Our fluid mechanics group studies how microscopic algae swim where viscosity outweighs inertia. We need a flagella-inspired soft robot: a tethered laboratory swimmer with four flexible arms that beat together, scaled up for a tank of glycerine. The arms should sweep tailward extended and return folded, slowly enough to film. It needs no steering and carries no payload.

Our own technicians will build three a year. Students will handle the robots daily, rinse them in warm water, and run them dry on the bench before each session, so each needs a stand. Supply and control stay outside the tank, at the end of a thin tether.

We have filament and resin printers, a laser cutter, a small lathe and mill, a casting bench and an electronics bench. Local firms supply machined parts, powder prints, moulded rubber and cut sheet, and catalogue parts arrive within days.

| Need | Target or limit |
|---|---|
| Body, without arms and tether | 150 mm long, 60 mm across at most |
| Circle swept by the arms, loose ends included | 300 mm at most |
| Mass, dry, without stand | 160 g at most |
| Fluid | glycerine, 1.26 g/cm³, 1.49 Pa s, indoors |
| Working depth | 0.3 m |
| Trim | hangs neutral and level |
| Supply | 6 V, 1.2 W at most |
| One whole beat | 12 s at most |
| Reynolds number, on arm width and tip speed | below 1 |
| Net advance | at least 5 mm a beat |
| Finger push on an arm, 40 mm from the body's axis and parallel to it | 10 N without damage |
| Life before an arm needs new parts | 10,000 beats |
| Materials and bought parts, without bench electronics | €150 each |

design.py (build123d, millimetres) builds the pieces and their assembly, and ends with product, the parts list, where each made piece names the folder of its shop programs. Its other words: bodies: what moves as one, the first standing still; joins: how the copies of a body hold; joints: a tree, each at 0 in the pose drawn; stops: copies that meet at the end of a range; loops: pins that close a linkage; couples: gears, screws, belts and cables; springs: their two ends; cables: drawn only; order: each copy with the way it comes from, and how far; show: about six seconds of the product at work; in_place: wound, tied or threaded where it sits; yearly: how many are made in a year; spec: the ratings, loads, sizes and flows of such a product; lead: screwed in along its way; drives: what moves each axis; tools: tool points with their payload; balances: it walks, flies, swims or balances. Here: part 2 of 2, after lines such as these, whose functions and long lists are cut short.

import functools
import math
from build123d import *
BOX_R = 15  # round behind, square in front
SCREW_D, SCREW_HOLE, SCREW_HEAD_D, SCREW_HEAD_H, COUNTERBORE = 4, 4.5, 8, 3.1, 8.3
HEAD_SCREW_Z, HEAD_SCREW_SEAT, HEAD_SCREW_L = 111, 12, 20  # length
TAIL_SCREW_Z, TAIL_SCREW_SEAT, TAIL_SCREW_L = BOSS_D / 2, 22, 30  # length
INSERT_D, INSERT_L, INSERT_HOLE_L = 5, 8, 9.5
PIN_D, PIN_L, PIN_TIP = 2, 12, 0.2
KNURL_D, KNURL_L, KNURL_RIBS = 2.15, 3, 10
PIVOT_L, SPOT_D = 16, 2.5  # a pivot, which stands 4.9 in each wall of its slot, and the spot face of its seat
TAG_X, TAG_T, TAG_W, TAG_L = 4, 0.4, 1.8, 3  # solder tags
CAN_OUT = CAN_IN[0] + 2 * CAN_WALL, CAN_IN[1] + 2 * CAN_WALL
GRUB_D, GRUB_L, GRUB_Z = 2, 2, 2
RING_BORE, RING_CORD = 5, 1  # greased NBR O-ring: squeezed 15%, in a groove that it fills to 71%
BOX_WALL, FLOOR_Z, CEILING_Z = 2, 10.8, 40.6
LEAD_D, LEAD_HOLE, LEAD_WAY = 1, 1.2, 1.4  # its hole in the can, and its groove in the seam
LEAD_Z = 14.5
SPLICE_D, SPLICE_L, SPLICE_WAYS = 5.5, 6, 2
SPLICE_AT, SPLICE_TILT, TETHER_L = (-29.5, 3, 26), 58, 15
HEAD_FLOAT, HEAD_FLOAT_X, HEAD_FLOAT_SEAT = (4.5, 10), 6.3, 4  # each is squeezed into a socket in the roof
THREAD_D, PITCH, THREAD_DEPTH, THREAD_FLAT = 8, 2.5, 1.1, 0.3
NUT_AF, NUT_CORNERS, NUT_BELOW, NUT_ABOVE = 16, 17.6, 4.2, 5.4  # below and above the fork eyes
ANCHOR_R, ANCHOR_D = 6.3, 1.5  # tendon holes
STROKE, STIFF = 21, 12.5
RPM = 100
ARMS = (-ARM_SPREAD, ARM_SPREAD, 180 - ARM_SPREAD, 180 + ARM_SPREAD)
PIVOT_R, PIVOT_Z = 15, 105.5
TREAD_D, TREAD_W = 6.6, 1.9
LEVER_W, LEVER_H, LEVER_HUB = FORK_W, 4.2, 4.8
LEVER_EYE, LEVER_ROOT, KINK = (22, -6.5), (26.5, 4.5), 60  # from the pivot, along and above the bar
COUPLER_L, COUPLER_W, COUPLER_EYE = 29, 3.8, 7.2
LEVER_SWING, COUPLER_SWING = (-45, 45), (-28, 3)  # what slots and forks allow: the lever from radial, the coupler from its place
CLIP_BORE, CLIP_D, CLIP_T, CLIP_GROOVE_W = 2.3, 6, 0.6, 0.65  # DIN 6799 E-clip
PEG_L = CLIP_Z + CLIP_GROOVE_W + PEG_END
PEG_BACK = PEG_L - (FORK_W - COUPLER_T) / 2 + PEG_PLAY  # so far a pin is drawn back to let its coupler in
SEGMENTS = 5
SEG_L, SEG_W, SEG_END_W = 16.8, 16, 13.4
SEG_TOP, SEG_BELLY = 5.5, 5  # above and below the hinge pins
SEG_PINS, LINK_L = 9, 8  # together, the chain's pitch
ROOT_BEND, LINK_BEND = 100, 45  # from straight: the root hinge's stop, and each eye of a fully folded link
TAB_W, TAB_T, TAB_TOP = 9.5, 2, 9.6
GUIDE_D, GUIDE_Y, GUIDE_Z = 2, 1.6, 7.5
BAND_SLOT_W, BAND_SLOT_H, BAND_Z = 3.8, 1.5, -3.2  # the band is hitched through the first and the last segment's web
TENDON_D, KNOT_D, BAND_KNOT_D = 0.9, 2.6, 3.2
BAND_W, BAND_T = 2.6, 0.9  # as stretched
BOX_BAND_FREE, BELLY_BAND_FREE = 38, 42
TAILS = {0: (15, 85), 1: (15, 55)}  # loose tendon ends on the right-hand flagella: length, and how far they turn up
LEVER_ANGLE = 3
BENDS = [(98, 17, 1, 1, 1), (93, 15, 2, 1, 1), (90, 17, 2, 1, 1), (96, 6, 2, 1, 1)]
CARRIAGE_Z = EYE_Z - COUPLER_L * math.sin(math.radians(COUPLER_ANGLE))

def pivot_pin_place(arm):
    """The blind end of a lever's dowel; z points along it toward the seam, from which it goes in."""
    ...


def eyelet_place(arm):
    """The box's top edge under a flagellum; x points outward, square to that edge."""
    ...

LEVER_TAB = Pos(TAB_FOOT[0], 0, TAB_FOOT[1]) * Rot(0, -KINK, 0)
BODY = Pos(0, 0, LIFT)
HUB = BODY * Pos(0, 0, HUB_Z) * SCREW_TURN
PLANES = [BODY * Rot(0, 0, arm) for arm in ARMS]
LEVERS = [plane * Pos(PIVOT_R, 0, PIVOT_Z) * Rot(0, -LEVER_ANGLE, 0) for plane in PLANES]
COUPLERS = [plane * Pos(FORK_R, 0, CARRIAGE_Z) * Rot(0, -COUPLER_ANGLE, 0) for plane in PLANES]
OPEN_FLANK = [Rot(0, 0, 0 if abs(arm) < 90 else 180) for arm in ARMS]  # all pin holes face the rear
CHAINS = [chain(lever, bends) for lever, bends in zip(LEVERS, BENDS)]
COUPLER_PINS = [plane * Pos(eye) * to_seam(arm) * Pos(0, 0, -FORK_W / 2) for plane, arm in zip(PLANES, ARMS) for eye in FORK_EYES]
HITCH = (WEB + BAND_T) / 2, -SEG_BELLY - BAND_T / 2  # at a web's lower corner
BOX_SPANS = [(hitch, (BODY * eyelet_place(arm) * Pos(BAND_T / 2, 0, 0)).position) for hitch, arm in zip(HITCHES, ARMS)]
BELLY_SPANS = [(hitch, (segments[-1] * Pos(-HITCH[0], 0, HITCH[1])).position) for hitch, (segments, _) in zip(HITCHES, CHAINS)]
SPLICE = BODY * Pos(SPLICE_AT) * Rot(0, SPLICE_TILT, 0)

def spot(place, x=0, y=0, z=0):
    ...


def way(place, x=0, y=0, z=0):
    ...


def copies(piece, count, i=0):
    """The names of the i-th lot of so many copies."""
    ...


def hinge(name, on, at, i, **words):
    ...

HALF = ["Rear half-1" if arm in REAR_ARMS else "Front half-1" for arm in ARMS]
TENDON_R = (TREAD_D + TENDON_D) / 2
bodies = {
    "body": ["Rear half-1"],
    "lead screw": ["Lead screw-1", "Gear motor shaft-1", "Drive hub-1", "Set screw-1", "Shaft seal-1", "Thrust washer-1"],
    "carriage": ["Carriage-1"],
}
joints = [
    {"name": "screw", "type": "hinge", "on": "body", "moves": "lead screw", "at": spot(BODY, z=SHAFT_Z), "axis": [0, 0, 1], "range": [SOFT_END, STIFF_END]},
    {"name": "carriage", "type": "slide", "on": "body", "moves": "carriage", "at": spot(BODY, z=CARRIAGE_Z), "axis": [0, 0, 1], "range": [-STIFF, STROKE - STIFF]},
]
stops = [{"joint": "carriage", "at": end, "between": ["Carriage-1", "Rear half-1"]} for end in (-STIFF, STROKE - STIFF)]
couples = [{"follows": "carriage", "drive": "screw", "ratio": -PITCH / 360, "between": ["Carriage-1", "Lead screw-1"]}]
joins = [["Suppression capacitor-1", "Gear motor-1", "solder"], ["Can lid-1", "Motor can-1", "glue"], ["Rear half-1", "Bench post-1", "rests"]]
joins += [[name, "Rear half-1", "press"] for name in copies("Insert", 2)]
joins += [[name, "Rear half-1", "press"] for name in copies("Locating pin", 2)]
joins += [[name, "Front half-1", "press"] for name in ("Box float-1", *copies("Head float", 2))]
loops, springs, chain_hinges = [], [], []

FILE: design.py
for i, (segments, links) in enumerate(CHAINS):
    # Carriage, coupler and lever are a slider and crank, like a rib of an umbrella.
    n, pins, clips = i + 1, copies("Coupler pin", 2, i), copies("Pin clip", 2, i)
    bodies["carriage"] += [pins[0], clips[0]]
    bodies[f"lever {n}"] = [f"Root lever-{n}", pins[1], clips[1]]
    bodies[f"coupler {n}"] = [f"Coupler-{n}"]
    bodies[f"sheave {n}"] = [f"Tendon sheave-{n}"]
    joints.append(hinge(f"lever {n}", "body", spot(LEVERS[i]), i, range=[LEVER_ANGLE - end for end in LEVER_SWING[::-1]]))
    joints.append(hinge(f"coupler {n}", "carriage", spot(COUPLERS[i]), i, range=list(COUPLER_SWING)))
    joints.append(hinge(f"sheave {n}", "body", spot(LEVERS[i]), i))
    loops.append({"between": [f"coupler {n}", f"lever {n}"], "at": spot(COUPLERS[i], COUPLER_L), "axis": way(PLANES[i], y=1)})

    # The chain's nine hinges are free. The tendon sets only the sum of their bends, and the band shares it out: see BEAT.
    parent = f"lever {n}"
    for k, (place, copy) in enumerate(zip(segments, copies("Segment", SEGMENTS, i))):
        pins = copies("Hinge pin", 2, SEGMENTS * i + k)
        joins += [[pin, copy, "press"] for pin in pins]
        members = [(f"segment {n}.{k + 1}", [copy, *pins], spot(place, -SEG_PINS / 2))]
        if k:
            members.insert(0, (f"link {n}.{k}", [copies("Link", SEGMENTS - 1, i)[k - 1]], spot(links[k - 1])))
        for name, pieces, at in members:
            bend = BENDS[i][k] / len(members)
            bodies[name] = pieces
            joints.append(hinge(name, parent, at, i, range=[-bend, (LINK_BEND if k else ROOT_BEND) - bend], holds_by="load"))
            chain_hinges.append((name, i, k, len(members)))
            parent = name
    bodies[f"segment {n}.1"].append(f"Belly band-{n}")
    for piece, spans, far in ("Box band", BOX_SPANS, "body"), ("Belly band", BELLY_SPANS, parent):
        start, end = [spot(Pos(point)) for point in spans[i]]
        springs.append({"copy": f"{piece}-{n}", "from": [f"segment {n}.1", start], "to": [far, end]})

# The beat. While the chain is straight, the band from the box has far more leverage on the root than the one under the belly
# has on any link, so the root goes first and the flagellum sweeps back as a straight oar. Once the root lies on its stop,
# the chain folds at its second link, and the belly band stands off that link like a bowstring. The fold then has the more
# leverage, so the pull opens the root first and brings the flagellum forward folded. In glycerine of 1.49 Pa s that gains
# some 26 mm and gives back 23: 3 to 5 mm a beat, for friction from 0.1 to 0.25.
# Each line: how far the carriage is from its stiff end, and the bends at the root and at the four links.
BEAT = [
    (STROKE, (ROOT_BEND, 0, 82, 0, 0)),
    (15.5, (75, 0, 56, 0, 0)),
    (7, (0, 0, 56, 0, 0)),
    (0, (0, 0, 0, 0, 0)),
    (11, (ROOT_BEND, 0, 0, 0, 0)),
]


def beat():
    steps, last = [], STIFF
    for travel, bends in [*[(travel, [bends] * len(ARMS)) for travel, bends in BEAT], (STIFF, BENDS)]:
        move = {name: (bends[i][k] - BENDS[i][k]) / eyes for name, i, k, eyes in chain_hinges}
        move |= {name: math.degrees((travel - STIFF) / TENDON_R) for name in bodies if name.startswith("sheave")}
        steps.append({"move": {"screw": 360 * (STIFF - travel) / PITCH, **move}, "seconds": 60 * abs(travel - last) / PITCH / RPM, "steady": True})
        last = travel
    return steps


# Tendons, bands and leads

RUBBER = "#c9a27e rubber"


def tendon(i, side):
    """One run of a flagellum's tendon: from under the carriage, over the sheave and the lever, through every tab.
    The wire is 28 AWG, of 40 strands of 0.05 in FEP. It is doubled back under the carriage, so that both runs share the
    3 N of pull. With the carriage on its stiff stop, the two ends are knotted together across the last tab, and
    twisted until the chain is just straight; another twist takes up stretch."""
    n, y, plane, lever, (segments, links) = i + 1, side * GUIDE_Y, PLANES[i], LEVERS[i], CHAINS[i]
    on_tread = side * TREAD_W / 4
    through = [
        ["carriage", spot(plane, ANCHOR_R, y, CARRIAGE_Z - NUT_BELOW - TENDON_D), [0, 0, 1]],
        ["carriage", spot(plane, ANCHOR_R, y, CARRIAGE_Z + NUT_ABOVE), [0, 0, 1]],
        ["body", spot(plane, PIVOT_R - TENDON_R, on_tread, PIVOT_Z), way(plane, 0.15, 0, 1)],
        ["body", spot(plane, PIVOT_R, on_tread, PIVOT_Z + TENDON_R), way(plane, 1)],
        [f"lever {n}", spot(lever, LEVER_EYE[0] / 2, (y + on_tread) / 2, LEVER_H / 2 + TENDON_D), way(lever, 1)],
        [f"lever {n}", spot(lever * LEVER_TAB, -TAB_T / 2, y, GUIDE_Z), way(lever * LEVER_TAB, 1, 0, -0.2)],
    ]
    for k, place in enumerate(segments):
        if k:  # between two tabs it passes over the middle of a link
            half = math.radians(BENDS[i][k] / 2)
            high = GUIDE_Z / math.cos(half) - LINK_L / 2 * math.tan(half)
            through.append([f"link {n}.{k}", spot(links[k - 1], LINK_L / 2, y, high), way(links[k - 1], 1)])
        through += [[f"segment {n}.{k + 1}", spot(place, end * (SEG_L - TAB_T) / 2, y, GUIDE_Z), way(place, 1)] for end in (-1, 1)]
    last, tip = f"segment {n}.{SEGMENTS}", segments[-1] * Pos(SEG_L / 2, y, GUIDE_Z)
    through.append([last, spot(tip, KNOT_D), way(tip, 1)])
    if side > 0 and i in TAILS:
        length, turn = TAILS[i]
        end = tip * Rot(0, -0.8 * turn, 0) * Pos(length, 0, 0) * Rot(0, -0.2 * turn, 0)
        through.append([last, spot(end), way(end, 1)])
    return {"d": TENDON_D, "finish": "white plastic", "through": through}


def knot(body, middle, length, d, finish):
    """A knot or a bight, which lies along y of its place."""
    return {"d": d, "finish": finish, "through": [[body, spot(middle, y=end * length / 2), way(middle, y=1)] for end in (-1, 1)]}


def hitch(body, segment):
    """A turn of the band through a web's slot and round the bar under it."""
    x, z = HITCH
    turn = (x, z), (-x, z), (-x, BAND_Z), (x, BAND_Z), (x, z + BAND_T)
    return {"d": BAND_T, "finish": RUBBER, "through": [[body, spot(segment, x, 0, z)] for x, z in turn]}


def knots(i):
    """The tendon's bight under the carriage and its knot at the tip; the band's knot on the box and its two hitches."""
    bight = PLANES[i] * Pos(ANCHOR_R, 0, CARRIAGE_Z - NUT_BELOW - TENDON_D)
    tip = CHAINS[i][0][-1] * Pos((SEG_L + KNOT_D) / 2, 0, GUIDE_Z)
    edge = BODY * eyelet_place(ARMS[i]) * Pos(BAND_KNOT_D / 3, 0, BAND_KNOT_D / 3)
    return [
        knot("carriage", bight, 2 * GUIDE_Y, TENDON_D, "white plastic"),
        knot(f"segment {i + 1}.{SEGMENTS}", tip, 2 * GUIDE_Y + TENDON_D, KNOT_D, "white plastic"),
        knot("body", edge, BAND_KNOT_D, BAND_KNOT_D, RUBBER),
        *[hitch(f"segment {i + 1}.{k + 1}", CHAINS[i][0][k]) for k in (0, SEGMENTS - 1)],
    ]


def lead(finish, pole, points):
    """A motor lead: from its tag through the can, the seam and the connector, and on toward the controller."""
    z = pole * SPLICE_WAYS / 2
    out = (-pole, 0, 0)
    inside = [((-pole * x, y, LEAD_Z), out) for x, y in ((TAG_X + TAG_T / 2, 0), (CAN_OUT[0] / 2, 0), (BOX_R - BOX_WALL, LEAD_WAY / 2), (BOX_R, LEAD_WAY / 2))]
    through = [["body", spot(BODY, *at), list(heading)] for at, heading in inside + points]
    through += [["body", spot(SPLICE, x, 0, z), way(SPLICE, -1)] for x in (SPLICE_L / 2, -SPLICE_L / 2)]
    through.append(["body", spot(SPLICE, -TETHER_L, 0, 4 * z), way(SPLICE, -1, 0, z / 4)])
    return {"d": LEAD_D, "finish": finish, "through": through}


RED_WAY = [  # out on the right, and round the back of the box
    ((BOX_R + 3, 5, 15), (-0.2, 1, 0.2)), ((12.5, 11.5, 16), (-1, 1.1, 0)), ((0, BOX_R + LEAD_D, 16), (-1, 0, 0)),
    ((-12.5, 11, 16), (-1, -1, 0)), ((-22, 4, 17), (-1, -0.3, 0.4)),
]
BLACK_WAY = [  # out on the left, in a slack loop
    ((-19, 0.5, 10), (-0.3, 0, -1)), ((-23, 0, 6), (-1, 0, 0)), ((-26.5, 0, 10), (0, 0, 1)), ((-24.5, 0.5, 19), (0, 0.3, 1)),
]
RELIEFS = [  # a knot inside the wall takes the tether's pull off each tag
    knot("body", BODY * Pos(side * (BOX_R - BOX_WALL - LEAD_D), LEAD_WAY / 2, LEAD_Z) * Rot(0, 0, 90), 2 * LEAD_D, KNOT_D, finish)
    for side, finish in ((1, "red plastic"), (-1, "black plastic"))
]


# Order of assembly


def levers_in(half):
    """A half's two sheaves and levers go into their slots, and their dowels are slid in from the seam, with grease to hold them."""
    return [step for i, arm in enumerate(ARMS) if HALF[i] == half for step in (
        {"put": [f"Tendon sheave-{i + 1}"], "from": way(PLANES[i], 1), "travel": 15},
        {"put": [f"Root lever-{i + 1}"], "from": way(PLANES[i], 1), "travel": 15},
        {"put": [f"Pivot pin-{i + 1}"], "from": way(pivot_pin_place(arm), z=1), "travel": 2 * PIVOT_L},
    )]


def coupler_in(i):
    """The inner pin, which rides in its fork, is drawn back by its head to let the coupler in, then slid home and clipped.
    The same frees the front couplers when the body is to be opened."""
    pins, clips = copies("Coupler pin", 2, i), copies("Pin clip", 2, i)
    return [
        {"put": [f"Coupler-{i + 1}"], "from": way(COUPLERS[i], z=-1), "travel": 25, "aside": {pins[0]: way(COUPLER_PINS[2 * i], z=-PEG_BACK)}},
        {"put": [pins[1]], "from": way(COUPLER_PINS[2 * i + 1], z=-1), "travel": 2 * PEG_L},
        {"put": clips, "from": way(PLANES[i], 1), "travel": 12},
    ]


def flagellum_in(i):
    """The chain is pinned together aside, then pinned to its lever."""
    places, segments, links = CHAINS[i][0], copies("Segment", SEGMENTS, i), copies("Link", SEGMENTS - 1, i)
    pins = [{"put": [pin], "from": way(PLANES[i] * OPEN_FLANK[i], y=1), "travel": SEG_W} for pin in copies("Hinge pin", 2 * SEGMENTS, i)]
    steps = [{"put": [segments[0]]}]
    for k, link in enumerate(links):
        steps += [{"put": [link], "from": way(places[k], 1), "travel": LINK_L}, pins[2 * k + 1]]
        steps += [{"put": [segments[k + 1]], "from": way(places[k + 1], 1), "travel": LINK_L}, pins[2 * k + 2]]
    name = f"flagellum {i + 1}"
    return [{"group": name, "steps": [*steps, pins[-1]]}, {"put": [f"@{name}"], "from": way(places[0], 1, 0, 1), "travel": 20}, pins[0]]


FLAGELLA = range(len(ARMS))
PRINTED = {"material": "ABS", "finish": "#3c3f44 plastic"}
RESIN = {"material": "resin", "finish": "#3c3f44 plastic"}  # watertight, which a filament print is not
ACETAL = {"material": "acetal (POM)", "finish": "black plastic"}
BAND = {"material": "rubber NR", "finish": RUBBER, "grams": 0.15}
FOAM = {"material": "foam", "finish": "white plastic"}
KNURLED = {"bought": f"knurled pin {PIN_D} x {PIN_L}, one end knurled {KNURL_L} long, stainless", "material": "stainless steel 304", "finish": "steel", "grams": 0.3}
N20 = f"micro metal gear motor N20, 6 V, {RPM} rpm"

product = {
    "name": "Four-flagella cable-driven underwater swimming robot",
    "yearly": 3,  # a laboratory's own builds
    "pieces": {
        "Rear half": {"folder": "rear_half", **PRINTED},
        "Front half": {"folder": "front_half", **PRINTED},
        "Lead screw": {"folder": "lead_screw", **PRINTED},
        "Carriage": {"folder": "carriage", **PRINTED},
        "Root lever": {"folder": "root_lever", **PRINTED},
        "Coupler": {"folder": "coupler", **PRINTED},
        "Segment": {"folder": "segment", **PRINTED},
        "Link": {"folder": "link", **PRINTED},
        "Bench post": {"folder": "bench_post", "material": "ABS", "finish": "#4a4c50 plastic"},
        "Motor can": {"folder": "motor_can", **RESIN},
        "Can lid": {"folder": "can_lid", **RESIN},
        "Drive hub": {"folder": "drive_hub", "material": "brass C360", "finish": "brass"},
        "Coupler pin": {"folder": "coupler_pin", **ACETAL},
        "Tendon sheave": {"folder": "tendon_sheave", **ACETAL},
        "Box float": {"folder": "box_float", **FOAM},
        "Head float": {"folder": "head_float", **FOAM},
        "Gear motor": {"bought": N20, "material": "steel", "finish": "zinc steel", "grams": 8.5},
        "Gear motor shaft": {"bought": N20, "material": "steel", "finish": "steel", "grams": 1.5},
        "Shaft seal": {"bought": f"ORING {RING_BORE}x{RING_CORD}", "material": "rubber NBR"},
        "Set screw": {"bought": f"ISO4026 M{GRUB_D}x{GRUB_L}", "material": "stainless steel 304"},
        "Pin clip": {"bought": f"DIN6799 {CLIP_BORE}", "material": "stainless spring steel 301", "finish": "blackened steel"},
        "Suppression capacitor": {"bought": "ceramic capacitor 100 nF 50 V, radial", "material": "ceramic", "finish": "yellow plastic", "grams": 0.2},
        "Tether connector": {"bought": "two-way wire connector, 2 A", "material": "PA6", "finish": "#3a4fa0 plastic", "grams": 0.3},
        "Thrust washer": {"bought": "ptfe washer M4, 4.3 x 9 x 0.8", "material": "PTFE", "finish": "white plastic", "grams": 0.1},
        "Box band": {"bought": f"rubber band size 33, span of {BOX_BAND_FREE} free", **BAND},
        "Belly band": {"bought": f"rubber band size 33, span of {BELLY_BAND_FREE} free", **BAND},
        "Hinge pin": KNURLED,
        "Locating pin": KNURLED,
        "Pivot pin": {"bought": f"ISO2338 {PIN_D}x{PIVOT_L}", "material": "stainless steel 304"},
        "Insert": {"bought": f"INSERT M{SCREW_D}x{INSERT_L}"},
        "Head screw": {"bought": f"ISO7045 M{SCREW_D}x{HEAD_SCREW_L}", "material": "stainless steel 304"},
        "Tail screw": {"bought": f"ISO7045 M{SCREW_D}x{TAIL_SCREW_L}", "material": "stainless steel 304"},
    },
    "bodies": bodies,
    "joins": joins,
    "joints": joints,
    "stops": stops,
    "loops": loops,
    "springs": springs,
    "couples": couples,
    "drives": [{"joint": "screw", "by": ["Gear motor-1", "Gear motor shaft-1"], "rated": 0.03, "peak": 0.12, "speed": 6 * RPM}],
    "tools": [{"on": copies("Segment", SEGMENTS, i)[-1], "at": spot(CHAINS[i][0][-1], SEG_L / 2, 0, SEG_TOP), "payload_kg": 0} for i in FLAGELLA],  # the tips carry nothing
    "balances": True,  # it swims
    # Electrics. The controller stands outside the tank and is left out.
    #   6 V rail: bench supply, set to 0.2 A, through the stop switch to a DRV8876 bridge (3.5 A). The bridge itself holds
    #   the current to 0.15 A, which is the motor's rated 0.03 N m, or 23 N at the carriage.
    #   5 V rail: USB, 50 mA, for an Arduino Nano. It reads the bridge's current output, and reverses the motor as soon as
    #   the current steps to that limit, which is when the carriage meets a ledge; or after 7 s. So every stroke is whole,
    #   from any start, and the ledges bear the motor, not the tendons. For 0.1 s after reversing it allows 0.2 A.
    #   Gear motor, 70 mA free and 0.4 A stalled: bridge output OUT1 by the red lead, OUT2 by the black lead,
    #   both 26 AWG (2 A), through the tether connector to the motor's tags, with 100 nF across them.
    #   There is no brake, encoder or sensor aboard: the screw locks itself.
    "cables": [
        *[tendon(i, side) for i in FLAGELLA for side in (-1, 1)],
        *[end for i in FLAGELLA for end in knots(i)],
        lead("red plastic", -1, RED_WAY),
        lead("black plastic", 1, BLACK_WAY),
        *RELIEFS,
    ],
    "order": [
        {"put": ["Rear half-1"]},
        {"put": copies("Insert", 2), "from": [0, -1, 0], "travel": 12},
        {"put": copies("Locating pin", 2), "from": [0, -1, 0], "travel": 12},
        *levers_in("Rear half-1"),
        {"group": "drive", "steps": [
            {"put": ["Gear motor-1", "Gear motor shaft-1"]},
            {"put": ["Suppression capacitor-1"], "from": [0, 0, -1], "travel": 8},
            {"group": "hub", "steps": [{"put": ["Drive hub-1"]}, {"put": ["Shaft seal-1"], "from": [0, 0, 1], "travel": 10}]},
            {"put": ["@hub"], "from": [0, 0, 1], "travel": 12},
            {"put": ["Set screw-1"], "from": way(HUB, y=1), "travel": 6},
            {"put": ["Motor can-1"], "from": [0, 0, 1], "travel": 45},  # the leads are threaded through it and soldered first
            {"put": ["Can lid-1"], "from": [0, 0, -1], "travel": 10},
            {"put": ["Lead screw-1"], "from": [0, 0, 1], "travel": 12},
            {"put": ["Carriage-1"], "from": [0, 0, 1], "travel": 30, "lead": PITCH, "at": spot(BODY, z=CARRIAGE_Z)},
            *[{"put": [copies("Coupler pin", 2, i)[0]], "from": way(COUPLER_PINS[2 * i], z=-1), "travel": 2 * PEG_L} for i in FLAGELLA],
            {"put": ["Thrust washer-1"], "from": [0, 0, 1], "travel": 8},
        ]},
        {"put": ["@drive"], "from": [0, -1, 0], "travel": 30},
        {"group": "front", "steps": [
            {"put": ["Front half-1"]},
            {"put": ["Box float-1"], "from": [0, 1, 0], "travel": 25},
            {"put": copies("Head float", 2), "path": [[0, 0, -2 * HEAD_FLOAT_SEAT], [0, 25, 0]]},
            *levers_in("Front half-1"),
        ]},
        {"put": ["@front"], "from": [0, -1, 0], "travel": 30},
        {"put": ["Head screw-1", "Tail screw-1"], "from": [0, -1, 0], "travel": 35},
        *[step for i in FLAGELLA for step in coupler_in(i)],
        *[step for i in FLAGELLA for step in flagellum_in(i)],
        {"put": copies("Box band", len(ARMS)), "in_place": "tied"},
        {"put": copies("Belly band", len(ARMS)), "in_place": "tied"},
        {"put": ["Tether connector-1"], "from": [-1, 0, 0], "travel": 10},
        {"put": ["Bench post-1"], "from": [0, 0, -1], "travel": 10},
    ],
    "show": beat(),
    "spec": {
        "grams": 125 + 15,
        "volts": 6,
        "watts": 1.2,
        "use": "indoor, wet",
        "depth_m": 0.3,  # in a tank of glycerine, lying with its front face up and without the bench post
        "work": [{"drive": "screw", "by": "motor", "out": "carriage", "travel": STROKE, "newtons": 20, "rated": 30}],  # rated: N mm at the screw
    },
}
